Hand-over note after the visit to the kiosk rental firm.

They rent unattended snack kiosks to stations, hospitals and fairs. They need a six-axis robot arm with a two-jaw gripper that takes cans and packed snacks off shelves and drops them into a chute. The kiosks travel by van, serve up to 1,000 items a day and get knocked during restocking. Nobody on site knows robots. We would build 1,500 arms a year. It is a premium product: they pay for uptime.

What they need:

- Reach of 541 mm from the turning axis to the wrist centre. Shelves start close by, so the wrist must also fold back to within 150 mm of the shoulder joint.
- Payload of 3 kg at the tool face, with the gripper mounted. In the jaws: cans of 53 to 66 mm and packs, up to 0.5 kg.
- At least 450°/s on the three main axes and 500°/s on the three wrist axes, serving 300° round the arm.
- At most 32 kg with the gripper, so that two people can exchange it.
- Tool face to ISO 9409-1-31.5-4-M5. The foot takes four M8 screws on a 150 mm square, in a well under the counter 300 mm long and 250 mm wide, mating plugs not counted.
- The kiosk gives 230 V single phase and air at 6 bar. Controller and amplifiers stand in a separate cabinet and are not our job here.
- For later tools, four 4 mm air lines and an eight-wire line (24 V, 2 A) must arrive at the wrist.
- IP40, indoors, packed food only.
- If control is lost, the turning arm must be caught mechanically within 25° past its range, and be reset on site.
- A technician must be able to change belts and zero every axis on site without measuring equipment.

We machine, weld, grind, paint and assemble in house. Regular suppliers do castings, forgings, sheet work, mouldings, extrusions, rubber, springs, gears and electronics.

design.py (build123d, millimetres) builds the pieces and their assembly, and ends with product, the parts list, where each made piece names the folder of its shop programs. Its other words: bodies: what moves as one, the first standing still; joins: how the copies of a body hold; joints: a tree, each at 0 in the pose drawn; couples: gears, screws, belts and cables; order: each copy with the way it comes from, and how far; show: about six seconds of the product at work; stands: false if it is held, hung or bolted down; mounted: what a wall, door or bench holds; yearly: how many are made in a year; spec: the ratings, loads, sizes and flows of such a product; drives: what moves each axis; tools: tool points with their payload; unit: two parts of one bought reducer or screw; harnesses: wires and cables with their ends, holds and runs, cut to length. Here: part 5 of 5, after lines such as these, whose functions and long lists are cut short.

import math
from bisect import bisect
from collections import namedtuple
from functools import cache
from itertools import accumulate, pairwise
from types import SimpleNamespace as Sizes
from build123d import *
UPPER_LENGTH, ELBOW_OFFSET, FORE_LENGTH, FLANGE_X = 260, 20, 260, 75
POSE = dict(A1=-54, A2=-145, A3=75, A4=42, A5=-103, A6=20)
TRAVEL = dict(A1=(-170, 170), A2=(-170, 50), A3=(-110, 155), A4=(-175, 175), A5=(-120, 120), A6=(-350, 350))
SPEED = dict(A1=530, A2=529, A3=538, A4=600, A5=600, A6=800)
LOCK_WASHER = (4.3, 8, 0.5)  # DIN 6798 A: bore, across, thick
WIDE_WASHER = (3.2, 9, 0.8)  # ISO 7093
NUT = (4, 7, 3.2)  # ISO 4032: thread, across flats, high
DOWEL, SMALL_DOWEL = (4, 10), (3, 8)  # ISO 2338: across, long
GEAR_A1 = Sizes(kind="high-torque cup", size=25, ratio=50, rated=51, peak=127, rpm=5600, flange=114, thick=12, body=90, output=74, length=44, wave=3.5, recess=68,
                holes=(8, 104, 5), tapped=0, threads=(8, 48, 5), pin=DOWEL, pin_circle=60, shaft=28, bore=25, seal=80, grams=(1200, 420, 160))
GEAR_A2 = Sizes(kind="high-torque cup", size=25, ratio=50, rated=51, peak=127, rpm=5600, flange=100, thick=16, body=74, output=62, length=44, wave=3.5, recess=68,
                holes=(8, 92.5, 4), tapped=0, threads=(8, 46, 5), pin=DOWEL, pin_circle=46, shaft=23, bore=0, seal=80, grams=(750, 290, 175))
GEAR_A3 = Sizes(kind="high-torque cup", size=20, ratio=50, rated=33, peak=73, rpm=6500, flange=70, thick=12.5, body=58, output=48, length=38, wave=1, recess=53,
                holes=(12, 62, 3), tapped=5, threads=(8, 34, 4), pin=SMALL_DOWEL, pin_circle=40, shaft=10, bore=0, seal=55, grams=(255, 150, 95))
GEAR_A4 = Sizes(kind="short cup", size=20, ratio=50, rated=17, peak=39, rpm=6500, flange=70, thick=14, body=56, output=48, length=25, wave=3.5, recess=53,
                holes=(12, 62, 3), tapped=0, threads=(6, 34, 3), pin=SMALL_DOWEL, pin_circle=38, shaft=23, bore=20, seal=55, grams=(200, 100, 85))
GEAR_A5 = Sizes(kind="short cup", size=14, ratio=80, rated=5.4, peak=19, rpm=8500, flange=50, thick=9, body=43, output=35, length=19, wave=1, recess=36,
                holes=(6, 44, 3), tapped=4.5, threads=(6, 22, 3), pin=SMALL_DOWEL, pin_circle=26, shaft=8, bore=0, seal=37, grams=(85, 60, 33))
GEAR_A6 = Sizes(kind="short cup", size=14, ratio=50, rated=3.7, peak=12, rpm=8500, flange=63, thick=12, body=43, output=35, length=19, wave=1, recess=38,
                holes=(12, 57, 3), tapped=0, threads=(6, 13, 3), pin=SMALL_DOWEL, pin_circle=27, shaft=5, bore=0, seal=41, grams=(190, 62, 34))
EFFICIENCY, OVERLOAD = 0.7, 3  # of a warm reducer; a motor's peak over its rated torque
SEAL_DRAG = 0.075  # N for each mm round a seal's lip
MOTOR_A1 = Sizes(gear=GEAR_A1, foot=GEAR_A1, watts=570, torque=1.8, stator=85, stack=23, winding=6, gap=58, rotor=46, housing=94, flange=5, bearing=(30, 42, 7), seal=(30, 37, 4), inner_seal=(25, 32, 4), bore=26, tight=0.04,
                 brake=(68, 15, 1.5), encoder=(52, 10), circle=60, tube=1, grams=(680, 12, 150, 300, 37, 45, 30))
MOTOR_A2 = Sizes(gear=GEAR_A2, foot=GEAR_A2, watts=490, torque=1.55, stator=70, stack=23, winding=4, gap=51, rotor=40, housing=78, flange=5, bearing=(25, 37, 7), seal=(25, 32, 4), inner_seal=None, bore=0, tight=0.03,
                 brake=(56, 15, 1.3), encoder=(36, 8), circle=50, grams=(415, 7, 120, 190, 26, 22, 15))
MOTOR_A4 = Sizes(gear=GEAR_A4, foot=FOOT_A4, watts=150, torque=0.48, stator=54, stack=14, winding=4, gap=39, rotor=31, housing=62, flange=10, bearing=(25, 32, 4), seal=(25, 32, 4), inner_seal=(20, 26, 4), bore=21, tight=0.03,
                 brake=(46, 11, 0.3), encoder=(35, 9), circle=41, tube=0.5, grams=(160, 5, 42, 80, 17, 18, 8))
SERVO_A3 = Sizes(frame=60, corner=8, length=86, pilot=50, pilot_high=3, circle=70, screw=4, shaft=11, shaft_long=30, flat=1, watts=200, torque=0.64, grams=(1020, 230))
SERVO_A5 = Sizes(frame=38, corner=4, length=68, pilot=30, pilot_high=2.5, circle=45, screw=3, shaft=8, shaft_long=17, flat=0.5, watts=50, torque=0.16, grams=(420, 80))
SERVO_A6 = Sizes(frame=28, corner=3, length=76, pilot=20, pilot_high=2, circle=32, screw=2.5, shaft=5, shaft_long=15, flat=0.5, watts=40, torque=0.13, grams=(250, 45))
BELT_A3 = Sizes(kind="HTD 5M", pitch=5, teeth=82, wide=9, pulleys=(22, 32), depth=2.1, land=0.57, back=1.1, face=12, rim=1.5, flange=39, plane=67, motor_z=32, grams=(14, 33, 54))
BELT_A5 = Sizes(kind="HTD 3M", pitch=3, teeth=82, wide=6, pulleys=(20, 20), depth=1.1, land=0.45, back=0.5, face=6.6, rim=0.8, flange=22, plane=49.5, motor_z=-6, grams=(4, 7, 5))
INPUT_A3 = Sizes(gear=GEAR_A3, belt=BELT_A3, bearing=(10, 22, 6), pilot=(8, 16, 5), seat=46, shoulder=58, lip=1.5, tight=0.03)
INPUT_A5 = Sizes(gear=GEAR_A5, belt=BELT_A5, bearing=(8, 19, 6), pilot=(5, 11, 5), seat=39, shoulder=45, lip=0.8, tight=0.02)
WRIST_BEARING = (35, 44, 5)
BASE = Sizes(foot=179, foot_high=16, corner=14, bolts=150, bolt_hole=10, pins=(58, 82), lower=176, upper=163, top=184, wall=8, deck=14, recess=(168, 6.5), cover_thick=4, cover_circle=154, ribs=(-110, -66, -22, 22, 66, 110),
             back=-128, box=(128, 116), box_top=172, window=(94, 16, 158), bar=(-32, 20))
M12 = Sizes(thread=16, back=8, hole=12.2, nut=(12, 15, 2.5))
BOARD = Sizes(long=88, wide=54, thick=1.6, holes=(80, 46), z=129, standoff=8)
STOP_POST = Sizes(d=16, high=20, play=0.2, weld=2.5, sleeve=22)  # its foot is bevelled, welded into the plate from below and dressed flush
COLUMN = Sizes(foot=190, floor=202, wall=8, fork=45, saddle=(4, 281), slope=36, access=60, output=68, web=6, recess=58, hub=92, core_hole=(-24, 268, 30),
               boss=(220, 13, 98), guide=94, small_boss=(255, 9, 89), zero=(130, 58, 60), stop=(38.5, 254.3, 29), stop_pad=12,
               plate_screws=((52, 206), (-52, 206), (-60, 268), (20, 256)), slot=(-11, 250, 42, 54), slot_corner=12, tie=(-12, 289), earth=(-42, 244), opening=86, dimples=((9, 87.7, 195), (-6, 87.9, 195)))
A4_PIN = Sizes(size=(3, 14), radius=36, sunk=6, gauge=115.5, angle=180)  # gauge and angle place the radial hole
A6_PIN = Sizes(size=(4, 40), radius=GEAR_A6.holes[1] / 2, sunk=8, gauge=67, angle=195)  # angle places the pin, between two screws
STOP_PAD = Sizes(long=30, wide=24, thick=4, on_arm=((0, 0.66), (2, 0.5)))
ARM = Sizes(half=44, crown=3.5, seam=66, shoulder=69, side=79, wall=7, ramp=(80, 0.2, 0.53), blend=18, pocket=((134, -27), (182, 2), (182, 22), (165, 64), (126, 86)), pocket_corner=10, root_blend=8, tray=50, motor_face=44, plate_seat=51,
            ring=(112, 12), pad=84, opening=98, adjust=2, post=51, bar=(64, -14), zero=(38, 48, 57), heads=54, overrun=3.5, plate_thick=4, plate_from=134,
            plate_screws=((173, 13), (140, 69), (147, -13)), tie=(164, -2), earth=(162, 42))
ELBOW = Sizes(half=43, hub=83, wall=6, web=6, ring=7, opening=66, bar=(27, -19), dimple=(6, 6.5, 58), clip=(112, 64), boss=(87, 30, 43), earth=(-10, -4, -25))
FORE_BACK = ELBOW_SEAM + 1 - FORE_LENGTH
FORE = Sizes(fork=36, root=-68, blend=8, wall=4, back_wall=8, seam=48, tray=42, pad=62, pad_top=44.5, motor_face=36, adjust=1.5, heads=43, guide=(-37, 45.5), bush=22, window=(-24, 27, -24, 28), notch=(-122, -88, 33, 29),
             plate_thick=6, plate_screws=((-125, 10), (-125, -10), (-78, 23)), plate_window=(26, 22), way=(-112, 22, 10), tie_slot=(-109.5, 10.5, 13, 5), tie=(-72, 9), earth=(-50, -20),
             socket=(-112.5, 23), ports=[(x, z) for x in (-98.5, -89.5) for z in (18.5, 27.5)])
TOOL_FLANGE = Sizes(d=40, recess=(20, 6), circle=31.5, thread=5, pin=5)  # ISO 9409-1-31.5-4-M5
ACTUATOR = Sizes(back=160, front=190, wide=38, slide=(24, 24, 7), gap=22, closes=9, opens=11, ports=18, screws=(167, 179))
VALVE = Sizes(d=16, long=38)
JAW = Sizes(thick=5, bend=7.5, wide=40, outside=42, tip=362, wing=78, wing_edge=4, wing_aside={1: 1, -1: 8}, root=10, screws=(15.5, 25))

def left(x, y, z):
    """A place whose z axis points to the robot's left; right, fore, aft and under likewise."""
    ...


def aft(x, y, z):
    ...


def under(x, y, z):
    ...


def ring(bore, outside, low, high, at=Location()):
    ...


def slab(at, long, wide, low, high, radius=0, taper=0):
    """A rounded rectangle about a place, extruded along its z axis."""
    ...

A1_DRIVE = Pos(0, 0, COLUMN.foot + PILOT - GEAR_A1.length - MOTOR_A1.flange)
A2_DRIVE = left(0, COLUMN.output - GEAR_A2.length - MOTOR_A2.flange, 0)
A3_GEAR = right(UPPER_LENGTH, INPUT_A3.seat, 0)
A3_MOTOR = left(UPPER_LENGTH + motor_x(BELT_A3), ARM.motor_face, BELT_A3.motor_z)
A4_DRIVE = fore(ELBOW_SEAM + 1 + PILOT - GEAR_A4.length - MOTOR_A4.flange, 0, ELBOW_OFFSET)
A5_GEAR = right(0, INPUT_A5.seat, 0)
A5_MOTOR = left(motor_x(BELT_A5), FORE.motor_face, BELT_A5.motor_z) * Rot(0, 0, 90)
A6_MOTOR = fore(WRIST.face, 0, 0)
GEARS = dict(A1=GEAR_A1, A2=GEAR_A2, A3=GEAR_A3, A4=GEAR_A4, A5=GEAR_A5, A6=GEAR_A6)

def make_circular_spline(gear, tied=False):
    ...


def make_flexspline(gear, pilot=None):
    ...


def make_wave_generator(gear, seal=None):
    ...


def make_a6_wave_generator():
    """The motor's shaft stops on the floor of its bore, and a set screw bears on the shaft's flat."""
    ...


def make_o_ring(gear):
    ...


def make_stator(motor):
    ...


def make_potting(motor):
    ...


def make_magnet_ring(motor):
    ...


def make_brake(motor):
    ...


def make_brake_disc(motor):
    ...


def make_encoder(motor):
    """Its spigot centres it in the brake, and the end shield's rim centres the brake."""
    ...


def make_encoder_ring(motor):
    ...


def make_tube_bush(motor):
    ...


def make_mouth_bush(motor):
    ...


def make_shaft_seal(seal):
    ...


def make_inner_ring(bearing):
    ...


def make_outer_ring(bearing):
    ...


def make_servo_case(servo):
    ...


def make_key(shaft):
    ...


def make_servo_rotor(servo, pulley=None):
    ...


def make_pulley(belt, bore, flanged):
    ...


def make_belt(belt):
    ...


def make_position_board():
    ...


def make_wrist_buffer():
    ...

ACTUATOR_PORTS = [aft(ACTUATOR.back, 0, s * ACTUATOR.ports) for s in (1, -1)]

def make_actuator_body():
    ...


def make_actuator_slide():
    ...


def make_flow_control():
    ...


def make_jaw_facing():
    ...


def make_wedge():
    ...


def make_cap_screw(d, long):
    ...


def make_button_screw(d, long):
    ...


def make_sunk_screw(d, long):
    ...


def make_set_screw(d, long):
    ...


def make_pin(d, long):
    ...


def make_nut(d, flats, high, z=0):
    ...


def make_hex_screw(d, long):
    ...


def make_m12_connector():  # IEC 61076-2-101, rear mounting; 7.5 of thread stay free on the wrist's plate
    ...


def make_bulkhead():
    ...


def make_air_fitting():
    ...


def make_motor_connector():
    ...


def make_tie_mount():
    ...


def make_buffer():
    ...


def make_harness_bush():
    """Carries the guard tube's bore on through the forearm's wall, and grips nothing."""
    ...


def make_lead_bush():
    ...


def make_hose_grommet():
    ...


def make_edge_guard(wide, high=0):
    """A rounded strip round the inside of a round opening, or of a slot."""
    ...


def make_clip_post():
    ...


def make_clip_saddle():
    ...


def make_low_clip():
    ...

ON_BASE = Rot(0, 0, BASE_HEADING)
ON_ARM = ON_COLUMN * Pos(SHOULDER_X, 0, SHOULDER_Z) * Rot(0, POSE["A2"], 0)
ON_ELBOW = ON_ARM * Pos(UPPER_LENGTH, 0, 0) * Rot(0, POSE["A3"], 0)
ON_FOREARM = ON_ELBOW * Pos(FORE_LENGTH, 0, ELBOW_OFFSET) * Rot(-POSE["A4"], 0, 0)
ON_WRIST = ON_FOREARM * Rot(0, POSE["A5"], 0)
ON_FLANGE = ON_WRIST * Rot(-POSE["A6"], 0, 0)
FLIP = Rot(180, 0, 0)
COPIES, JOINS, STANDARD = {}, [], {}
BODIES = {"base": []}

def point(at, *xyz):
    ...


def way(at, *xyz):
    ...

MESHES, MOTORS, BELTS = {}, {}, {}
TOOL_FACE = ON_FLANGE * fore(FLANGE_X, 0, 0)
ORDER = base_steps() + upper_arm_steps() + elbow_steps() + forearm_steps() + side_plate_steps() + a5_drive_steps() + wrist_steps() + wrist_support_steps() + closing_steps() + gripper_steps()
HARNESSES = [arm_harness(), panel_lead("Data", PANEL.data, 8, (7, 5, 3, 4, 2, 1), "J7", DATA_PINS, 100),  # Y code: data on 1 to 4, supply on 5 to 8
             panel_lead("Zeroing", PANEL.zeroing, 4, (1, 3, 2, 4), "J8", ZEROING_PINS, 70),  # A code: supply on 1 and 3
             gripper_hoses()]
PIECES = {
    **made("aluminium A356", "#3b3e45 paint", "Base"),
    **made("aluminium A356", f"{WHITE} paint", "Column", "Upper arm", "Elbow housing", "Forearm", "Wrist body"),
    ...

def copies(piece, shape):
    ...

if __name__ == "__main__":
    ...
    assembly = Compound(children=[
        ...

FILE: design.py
        *copies("Wedge", make_wedge()),  # Wedge
        *copies("Position board", make_position_board()),  # Position board
        *copies("A1 tube bush", make_tube_bush(MOTOR_A1)),  # A1 tube bush
        *copies("A4 tube bush", make_tube_bush(MOTOR_A4)),  # A4 tube bush
        *copies("Jaw facing", make_jaw_facing()),  # Jaw facing
        *copies("Wrist buffer", make_wrist_buffer()),  # Wrist buffer
        *copies("A1 stator", make_stator(MOTOR_A1)),  # A1 stator
        *copies("A1 stator potting", make_potting(MOTOR_A1)),  # A1 stator potting
        *copies("A1 magnet ring", make_magnet_ring(MOTOR_A1)),  # A1 magnet ring
        *copies("A1 brake", make_brake(MOTOR_A1)),  # A1 brake
        *copies("A1 brake disc", make_brake_disc(MOTOR_A1)),  # A1 brake disc
        *copies("A1 encoder", make_encoder(MOTOR_A1)),  # A1 encoder
        *copies("A1 encoder ring", make_encoder_ring(MOTOR_A1)),  # A1 encoder ring
        *copies("A1 circular spline", make_circular_spline(GEAR_A1, True)),  # A1 circular spline
        *copies("A1 flexspline", make_flexspline(GEAR_A1)),  # A1 flexspline
        *copies("A1 wave generator", make_wave_generator(GEAR_A1, MOTOR_A1.inner_seal)),  # A1 wave generator
        *copies("A1 inner seal", make_shaft_seal(MOTOR_A1.inner_seal)),  # A1 inner seal
        *copies("A1 O-ring", make_o_ring(GEAR_A1)),  # A1 O-ring
        *copies("A1 shaft seal", make_shaft_seal(MOTOR_A1.seal)),  # A1 shaft seal
        *copies("A2 stator", make_stator(MOTOR_A2)),  # A2 stator
        *copies("A2 stator potting", make_potting(MOTOR_A2)),  # A2 stator potting
        *copies("A2 magnet ring", make_magnet_ring(MOTOR_A2)),  # A2 magnet ring
        *copies("A2 brake", make_brake(MOTOR_A2)),  # A2 brake
        *copies("A2 brake disc", make_brake_disc(MOTOR_A2)),  # A2 brake disc
        *copies("A2 encoder", make_encoder(MOTOR_A2)),  # A2 encoder
        *copies("A2 encoder ring", make_encoder_ring(MOTOR_A2)),  # A2 encoder ring
        *copies("A2 circular spline", make_circular_spline(GEAR_A2, True)),  # A2 circular spline
        *copies("A2 flexspline", make_flexspline(GEAR_A2)),  # A2 flexspline
        *copies("A2 wave generator", make_wave_generator(GEAR_A2)),  # A2 wave generator
        *copies("A2 O-ring", make_o_ring(GEAR_A2)),  # A2 O-ring
        *copies("A2 shaft seal", make_shaft_seal(MOTOR_A2.seal)),  # A2 shaft seal
        *copies("A4 stator", make_stator(MOTOR_A4)),  # A4 stator
        *copies("A4 stator potting", make_potting(MOTOR_A4)),  # A4 stator potting
        *copies("A4 magnet ring", make_magnet_ring(MOTOR_A4)),  # A4 magnet ring
        *copies("A4 brake", make_brake(MOTOR_A4)),  # A4 brake
        *copies("A4 brake disc", make_brake_disc(MOTOR_A4)),  # A4 brake disc
        *copies("A4 encoder", make_encoder(MOTOR_A4)),  # A4 encoder
        *copies("A4 encoder ring", make_encoder_ring(MOTOR_A4)),  # A4 encoder ring

        *copies("A4 circular spline", make_circular_spline(GEAR_A4, True)),  # A4 circular spline
        *copies("A4 flexspline", make_flexspline(GEAR_A4)),  # A4 flexspline
        *copies("A4 wave generator", make_wave_generator(GEAR_A4, MOTOR_A4.inner_seal)),  # A4 wave generator
        *copies("A4 inner seal", make_shaft_seal(MOTOR_A4.inner_seal)),  # A4 inner seal
        *copies("A4 O-ring", make_o_ring(GEAR_A4)),  # A4 O-ring
        *copies("A4 shaft seal", make_shaft_seal(MOTOR_A4.seal)),  # A4 shaft seal
        *copies("A3 circular spline", make_circular_spline(GEAR_A3)),  # A3 circular spline
        *copies("A3 flexspline", make_flexspline(GEAR_A3, INPUT_A3.pilot)),  # A3 flexspline
        *copies("A3 wave generator", make_wave_generator(GEAR_A3)),  # A3 wave generator
        *copies("A3 O-ring", make_o_ring(GEAR_A3)),  # A3 O-ring
        *copies("A5 circular spline", make_circular_spline(GEAR_A5)),  # A5 circular spline
        *copies("A5 flexspline", make_flexspline(GEAR_A5, INPUT_A5.pilot)),  # A5 flexspline
        *copies("A5 wave generator", make_wave_generator(GEAR_A5)),  # A5 wave generator
        *copies("A5 O-ring", make_o_ring(GEAR_A5)),  # A5 O-ring
        *copies("A6 circular spline", make_circular_spline(GEAR_A6)),  # A6 circular spline
        *copies("A6 flexspline", make_flexspline(GEAR_A6)),  # A6 flexspline
        *copies("A6 wave generator", make_a6_wave_generator()),  # A6 wave generator
        *copies("A6 O-ring", make_o_ring(GEAR_A6)),  # A6 O-ring
        *copies("A3 motor", make_servo_case(SERVO_A3)),  # A3 motor
        *copies("A3 motor rotor", make_servo_rotor(SERVO_A3, BELT_A3.plane - ARM.motor_face)),  # A3 motor rotor
        *copies("A5 motor", make_servo_case(SERVO_A5)),  # A5 motor
        *copies("A5 motor rotor", make_servo_rotor(SERVO_A5, BELT_A5.plane - FORE.motor_face)),  # A5 motor rotor
        *copies("A6 motor", make_servo_case(SERVO_A6)),  # A6 motor
        *copies("A6 motor rotor", make_servo_rotor(SERVO_A6)),  # A6 motor rotor
        *copies("A1 motor bearing inner ring", make_inner_ring(MOTOR_A1.bearing)),  # A1 motor bearing inner ring
        *copies("A1 motor bearing outer ring", make_outer_ring(MOTOR_A1.bearing)),  # A1 motor bearing outer ring
        *copies("A2 motor bearing inner ring", make_inner_ring(MOTOR_A2.bearing)),  # A2 motor bearing inner ring
        *copies("A2 motor bearing outer ring", make_outer_ring(MOTOR_A2.bearing)),  # A2 motor bearing outer ring
        *copies("A4 motor bearing inner ring", make_inner_ring(MOTOR_A4.bearing)),  # A4 motor bearing inner ring
        *copies("A4 motor bearing outer ring", make_outer_ring(MOTOR_A4.bearing)),  # A4 motor bearing outer ring
        *copies("A3 input bearing inner ring", make_inner_ring(INPUT_A3.bearing)),  # A3 input bearing inner ring
        *copies("A3 input bearing outer ring", make_outer_ring(INPUT_A3.bearing)),  # A3 input bearing outer ring
        *copies("A3 pilot bearing inner ring", make_inner_ring(INPUT_A3.pilot)),  # A3 pilot bearing inner ring
        *copies("A3 pilot bearing outer ring", make_outer_ring(INPUT_A3.pilot)),  # A3 pilot bearing outer ring
        *copies("A5 input bearing inner ring", make_inner_ring(INPUT_A5.bearing)),  # A5 input bearing inner ring
        *copies("A5 input bearing outer ring", make_outer_ring(INPUT_A5.bearing)),  # A5 input bearing outer ring
        *copies("A5 pilot bearing inner ring", make_inner_ring(INPUT_A5.pilot)),  # A5 pilot bearing inner ring
        *copies("A5 pilot bearing outer ring", make_outer_ring(INPUT_A5.pilot)),  # A5 pilot bearing outer ring
        *copies("Wrist bearing inner ring", make_inner_ring(WRIST_BEARING)),  # Wrist bearing inner ring
        *copies("Wrist bearing outer ring", make_outer_ring(WRIST_BEARING)),  # Wrist bearing outer ring
        *copies("A3 motor pulley", make_pulley(BELT_A3, SERVO_A3.shaft, True)),  # A3 motor pulley
        *copies("A3 input pulley", make_pulley(BELT_A3, INPUT_A3.bearing[0], False)),  # A3 input pulley
        *copies("A5 motor pulley", make_pulley(BELT_A5, SERVO_A5.shaft, True)),  # A5 motor pulley
        *copies("A5 input pulley", make_pulley(BELT_A5, INPUT_A5.bearing[0], False)),  # A5 input pulley
        *copies("Key 4x4x10", make_key(SERVO_A3.shaft)),  # Key 4x4x10
        *copies("Key 3x3x10", make_key(INPUT_A3.bearing[0])),  # Key 3x3x10
        *copies("Key 2x2x6", make_key(SERVO_A5.shaft)),  # Key 2x2x6
        *copies("A3 belt", make_belt(BELT_A3)),  # A3 belt
        *copies("A5 belt", make_belt(BELT_A5)),  # A5 belt
        *copies("Data connector", make_m12_connector()),  # Data connector
        *copies("Data connector nut", make_nut(*M12.nut)),  # Data connector nut
        *copies("Zeroing connector", make_m12_connector()),  # Zeroing connector
        *copies("Zeroing connector nut", make_nut(*M12.nut)),  # Zeroing connector nut
        *copies("User connector", make_m12_connector()),  # User connector
        *copies("User connector nut", make_nut(*M12.nut)),  # User connector nut
        *copies("Air bulkhead", make_bulkhead()),  # Air bulkhead
        *copies("Air bulkhead nut", make_nut(8, 11, 2.5)),  # Air bulkhead nut
        *copies("Motor connector", make_motor_connector()),  # Motor connector
        *copies("Air fitting", make_air_fitting()),  # Air fitting
        *copies("Tie mount", make_tie_mount()),  # Tie mount
        *copies("Harness bush", make_harness_bush()),  # Harness bush
        *copies("Hose grommet", make_hose_grommet()),  # Hose grommet
        *copies("A1 mouth bush", make_mouth_bush(MOTOR_A1)),  # A1 mouth bush
        *copies("Lead bush", make_lead_bush()),  # Lead bush
        *copies("A1 edge guard", make_edge_guard(*COLUMN.slot[2:])),  # A1 edge guard
        *copies("A2 edge guard", make_edge_guard(COLUMN.opening)),  # A2 edge guard
        *copies("A3 edge guard", make_edge_guard(ELBOW.opening)),  # A3 edge guard
        *copies("Stop sleeve", ring(STOP_POST.d - 0.4, STOP_POST.sleeve, 0, STOP_POST.high - 2)),  # Stop sleeve
        *copies("Stop pad", slab(Location(), STOP_PAD.long, STOP_PAD.wide, 0, STOP_PAD.thick, 2, 5)),  # Stop pad
        *copies("Buffer", make_buffer()),  # Buffer
        *copies("Clip post", make_clip_post()),  # Clip post
        *copies("Clip saddle", make_clip_saddle()),  # Clip saddle
        *copies("Low clip", make_low_clip()),  # Low clip
        *copies("Actuator body", make_actuator_body()),  # Actuator body
        *copies("Actuator slide", make_actuator_slide()),  # Actuator slide
        *copies("Flow control", make_flow_control()),  # Flow control
        *copies("Standoff", ring(3, 4.2, 0, BOARD.standoff)),  # Standoff
        *copies("Nut M4", make_nut(*NUT)),  # Nut M4
        *copies("Wide washer M3", ring(*WIDE_WASHER[:2], 0, WIDE_WASHER[2])),  # Wide washer M3
        *copies("Earth stud", make_cap_screw(4, 16)),  # Earth stud
        *copies("Earth screw", make_button_screw(4, 6)),  # Earth screw
        *copies("Earth lock washer", ring(*LOCK_WASHER[:2], 0, LOCK_WASHER[2])),  # Earth lock washer
        *copies("Zeroing pin", make_pin(*A4_PIN.size)),  # Zeroing pin
        *copies("Long zeroing pin", make_pin(*A6_PIN.size)),  # Long zeroing pin
        *copies("Tool pin", make_pin(TOOL_FLANGE.pin, 20)),  # Tool pin
        *copies("Dowel 4x10", make_pin(*DOWEL)),  # Dowel 4x10
        *copies("Dowel 3x8", make_pin(*SMALL_DOWEL)),  # Dowel 3x8
        *copies("Button screw M3x6", make_button_screw(3, 6)),  # Button screw M3x6
        *copies("Button screw M3x8", make_button_screw(3, 8)),  # Button screw M3x8
        *copies("Button screw M4x8", make_button_screw(4, 8)),  # Button screw M4x8
        *copies("Button screw M4x10", make_button_screw(4, 10)),  # Button screw M4x10
        *copies("Button screw M4x12", make_button_screw(4, 12)),  # Button screw M4x12
        *copies("Button screw M5x16", make_button_screw(5, 16)),  # Button screw M5x16
        *copies("Cap screw M2x10", make_cap_screw(2, 10)),  # Cap screw M2x10
        *copies("Cap screw M2.5x8", make_cap_screw(2.5, 8)),  # Cap screw M2.5x8
        *copies("Cap screw M2.5x16", make_cap_screw(2.5, 16)),  # Cap screw M2.5x16
        *copies("Cap screw M2.5x20", make_cap_screw(2.5, 20)),  # Cap screw M2.5x20
        *copies("Cap screw M3x8", make_cap_screw(3, 8)),  # Cap screw M3x8
        *copies("Cap screw M3x10", make_cap_screw(3, 10)),  # Cap screw M3x10
        *copies("Cap screw M3x12", make_cap_screw(3, 12)),  # Cap screw M3x12
        *copies("Cap screw M3x16", make_cap_screw(3, 16)),  # Cap screw M3x16
        *copies("Cap screw M3x20", make_cap_screw(3, 20)),  # Cap screw M3x20
        *copies("Cap screw M4x12", make_cap_screw(4, 12)),  # Cap screw M4x12
        *copies("Cap screw M4x16", make_cap_screw(4, 16)),  # Cap screw M4x16
        *copies("Cap screw M4x30", make_cap_screw(4, 30)),  # Cap screw M4x30
        *copies("Cap screw M5x14", make_cap_screw(5, 14)),  # Cap screw M5x14
        *copies("Cap screw M5x16", make_cap_screw(5, 16)),  # Cap screw M5x16
        *copies("Cap screw M5x22", make_cap_screw(5, 22)),  # Cap screw M5x22
        *copies("Cap screw M5x25", make_cap_screw(5, 25)),  # Cap screw M5x25
        *copies("Hex screw M4x16", make_hex_screw(4, 16)),  # Hex screw M4x16
        *copies("Set screw M3x4", make_set_screw(3, 4)),  # Set screw M3x4
        *copies("Set screw M4x10", make_set_screw(4, 10)),  # Set screw M4x10
        *copies("Set screw M4x20", make_set_screw(4, 20)),  # Set screw M4x20
        *copies("Stainless screw M3x8", make_button_screw(3, 8)),  # Stainless screw M3x8
        *copies("Stainless screw M3x12", make_button_screw(3, 12)),  # Stainless screw M3x12
        *copies("Stainless screw M3x16", make_button_screw(3, 16)),  # Stainless screw M3x16
        *copies("Stainless screw M4x12", make_button_screw(4, 12)),  # Stainless screw M4x12
        *copies("Stainless cap screw M3x25", make_cap_screw(3, 25)),  # Stainless cap screw M3x25
        *copies("Sunk screw M3x8", make_sunk_screw(3, 8)),  # Sunk screw M3x8
        *copies("Sunk screw M3x12", make_sunk_screw(3, 12)),  # Sunk screw M3x12
        *copies("Sunk screw M4x16", make_sunk_screw(4, 16)),  # Sunk screw M4x16
    ])

# Each axis: the body it stands on, the body it moves, its place, its reducer, and the motor's place.
AXES = {
    "A1": ("base", "column", ON_BASE * under(0, 0, COLUMN.foot), GEAR_A1, ON_BASE * A1_DRIVE),
    "A2": ("column", "upper arm", ON_ARM * left(0, 0, 0), GEAR_A2, ON_ARM * A2_DRIVE),
    "A3": ("upper arm", "elbow", ON_ELBOW * left(0, 0, 0), GEAR_A3, ON_ARM * A3_MOTOR),
    "A4": ("elbow", "forearm", ON_FOREARM * aft(FORE_BACK, 0, 0), GEAR_A4, ON_ELBOW * A4_DRIVE),
    "A5": ("forearm", "wrist", ON_WRIST * left(0, 0, 0), GEAR_A5, ON_FOREARM * A5_MOTOR),
    "A6": ("wrist", "flange", ON_FLANGE * aft(FLANGE_X, 0, 0), GEAR_A6, ON_WRIST * A6_MOTOR),
}


def hinge(name, on, moves, at, **more):
    return {"name": name, "type": "hinge", "on": on, "moves": moves, "at": point(at, 0, 0, 0), "axis": way(at, 0, 0, 1), **more}


def drive(axis, motor, belt=None):
    """An axis is rated at what its reducer bears, or at what its motor gives through the gearing if that is less. A frameless motor first turns its own seals."""
    gear, lips = GEARS[axis], [seal[0] for seal in (motor.seal, motor.inner_seal) if seal] if hasattr(motor, "gear") else []
    gain, drag = gear.ratio * (belt.pulleys[1] / belt.pulleys[0] if belt else 1) * EFFICIENCY, sum(SEAL_DRAG * math.pi * d * d / 2000 for d in lips)
    rated, peak = (math.floor((times * motor.torque - drag) * gain) for times in (1, OVERLOAD))
    return {"joint": axis, "by": MOTORS[axis], "rated": min(gear.rated, rated), "peak": min(gear.peak, peak), "speed": SPEED[axis], "brake": True}


def move(seconds, **angles):
    return {"move": {axis: angle - POSE.get(axis, 0) for axis, angle in angles.items()}, "seconds": seconds}


product = {
    "name": "Six-axis food-serving robot arm",
    "yearly": 1500,
    "pieces": PIECES,
    "bodies": BODIES,
    "joins": JOINS,
    "joints": [
        *[hinge(axis, on, moves, at, range=[end - POSE[axis] for end in TRAVEL[axis]]) for axis, (on, moves, at, _, _) in AXES.items()],
        *[hinge(f"{axis} rotor", moves if axis == "A2" else on, f"{axis} rotor", motor) for axis, (on, moves, _, _, motor) in AXES.items()],
        hinge("A3 input", "upper arm", "A3 input", ON_ARM * A3_GEAR * FLIP),
        hinge("A5 input", "forearm", "A5 input", ON_FOREARM * A5_GEAR * FLIP),
        *[{"name": name, "type": "slide", "on": "flange", "moves": jaw, "at": point(ON_FLANGE, ACTUATOR.front, 0, 0), "axis": way(ON_FLANGE, 0, 0, side), "range": [-ACTUATOR.closes, ACTUATOR.opens]}
          for name, jaw, side in (("jaws", "lower jaw", 1), ("second jaw", "upper jaw", -1))],
    ],
    "couples": [
        *[{"follows": f"{axis} input" if axis in BELTS else f"{axis} rotor", "drive": axis, "ratio": -gear.ratio if axis in BELTS else gear.ratio, "between": MESHES[axis], "unit": True} for axis, (_, _, _, gear, _) in AXES.items()],
        *[{"follows": f"{axis} rotor", "drive": f"{axis} input", "ratio": ratio, "between": pulleys, "belt": belt} for axis, (pulleys, belt, ratio) in BELTS.items()],
        {"follows": "second jaw", "drive": "jaws", "ratio": 1, "between": ["Actuator slide-2", "Actuator slide-1"], "unit": True},
    ],
    "drives": [
        drive("A1", MOTOR_A1), drive("A2", MOTOR_A2), drive("A3", SERVO_A3, BELT_A3), drive("A4", MOTOR_A4), drive("A5", SERVO_A5, BELT_A5), drive("A6", SERVO_A6),
        {"joint": "jaws", "by": ["Actuator body-1", "Actuator slide-1"], "rated": 90, "peak": 105, "speed": 100},
    ],
    "tools": [{"on": "Tool flange-1", "at": point(TOOL_FACE, 0, 0, 0), "payload_kg": 3}],
    "harnesses": HARNESSES,
    "order": ORDER,
    "show": [
        move(0.5, jaws=ACTUATOR.opens),
        move(1.4, A1=50, A2=-65, A3=100, A4=0, A5=-35, A6=-90),  # reaches into the cabinet, with the wings underneath
        move(0.4, jaws=-1),  # closes on a can
        move(0.9, A1=-20, A2=-105, A3=95, A5=10),  # draws back, with the snack level
        move(1.2, A1=-140, A2=-35, A3=85, A5=-45, A6=90),  # carries it to a chute, and rolls the wings to the top
        move(0.4, jaws=ACTUATOR.opens),  # the can drops out between the blades
        move(1.4, jaws=0, **POSE),
    ],
    "stands": False,
    "mounted": ["Base-1"],
    "spec": {"grams": 28600,
             "volts": 230, "ip": 40, "mates": [["Tool flange-1", f"PCD {TOOL_FLANGE.circle}"], ["Base-1", f"holes {BASE.bolts}"]],
             "loads": [{"on": "Lower jaw-1", "newtons": 90, "way": way(ON_FLANGE, 0, 0, 1), "at": point(ON_FLANGE, JAW.tip - 5, 0, JAW.outside - JAW.thick)}],
             "flows": [{"of": "air", "bar": 6, "in": point(ON_FLANGE * at, 0, 0, VALVE.long - 1), "out": point(ON_FLANGE * at, 0, 0, -5), "bore": 2} for at in ACTUATOR_PORTS]},
}
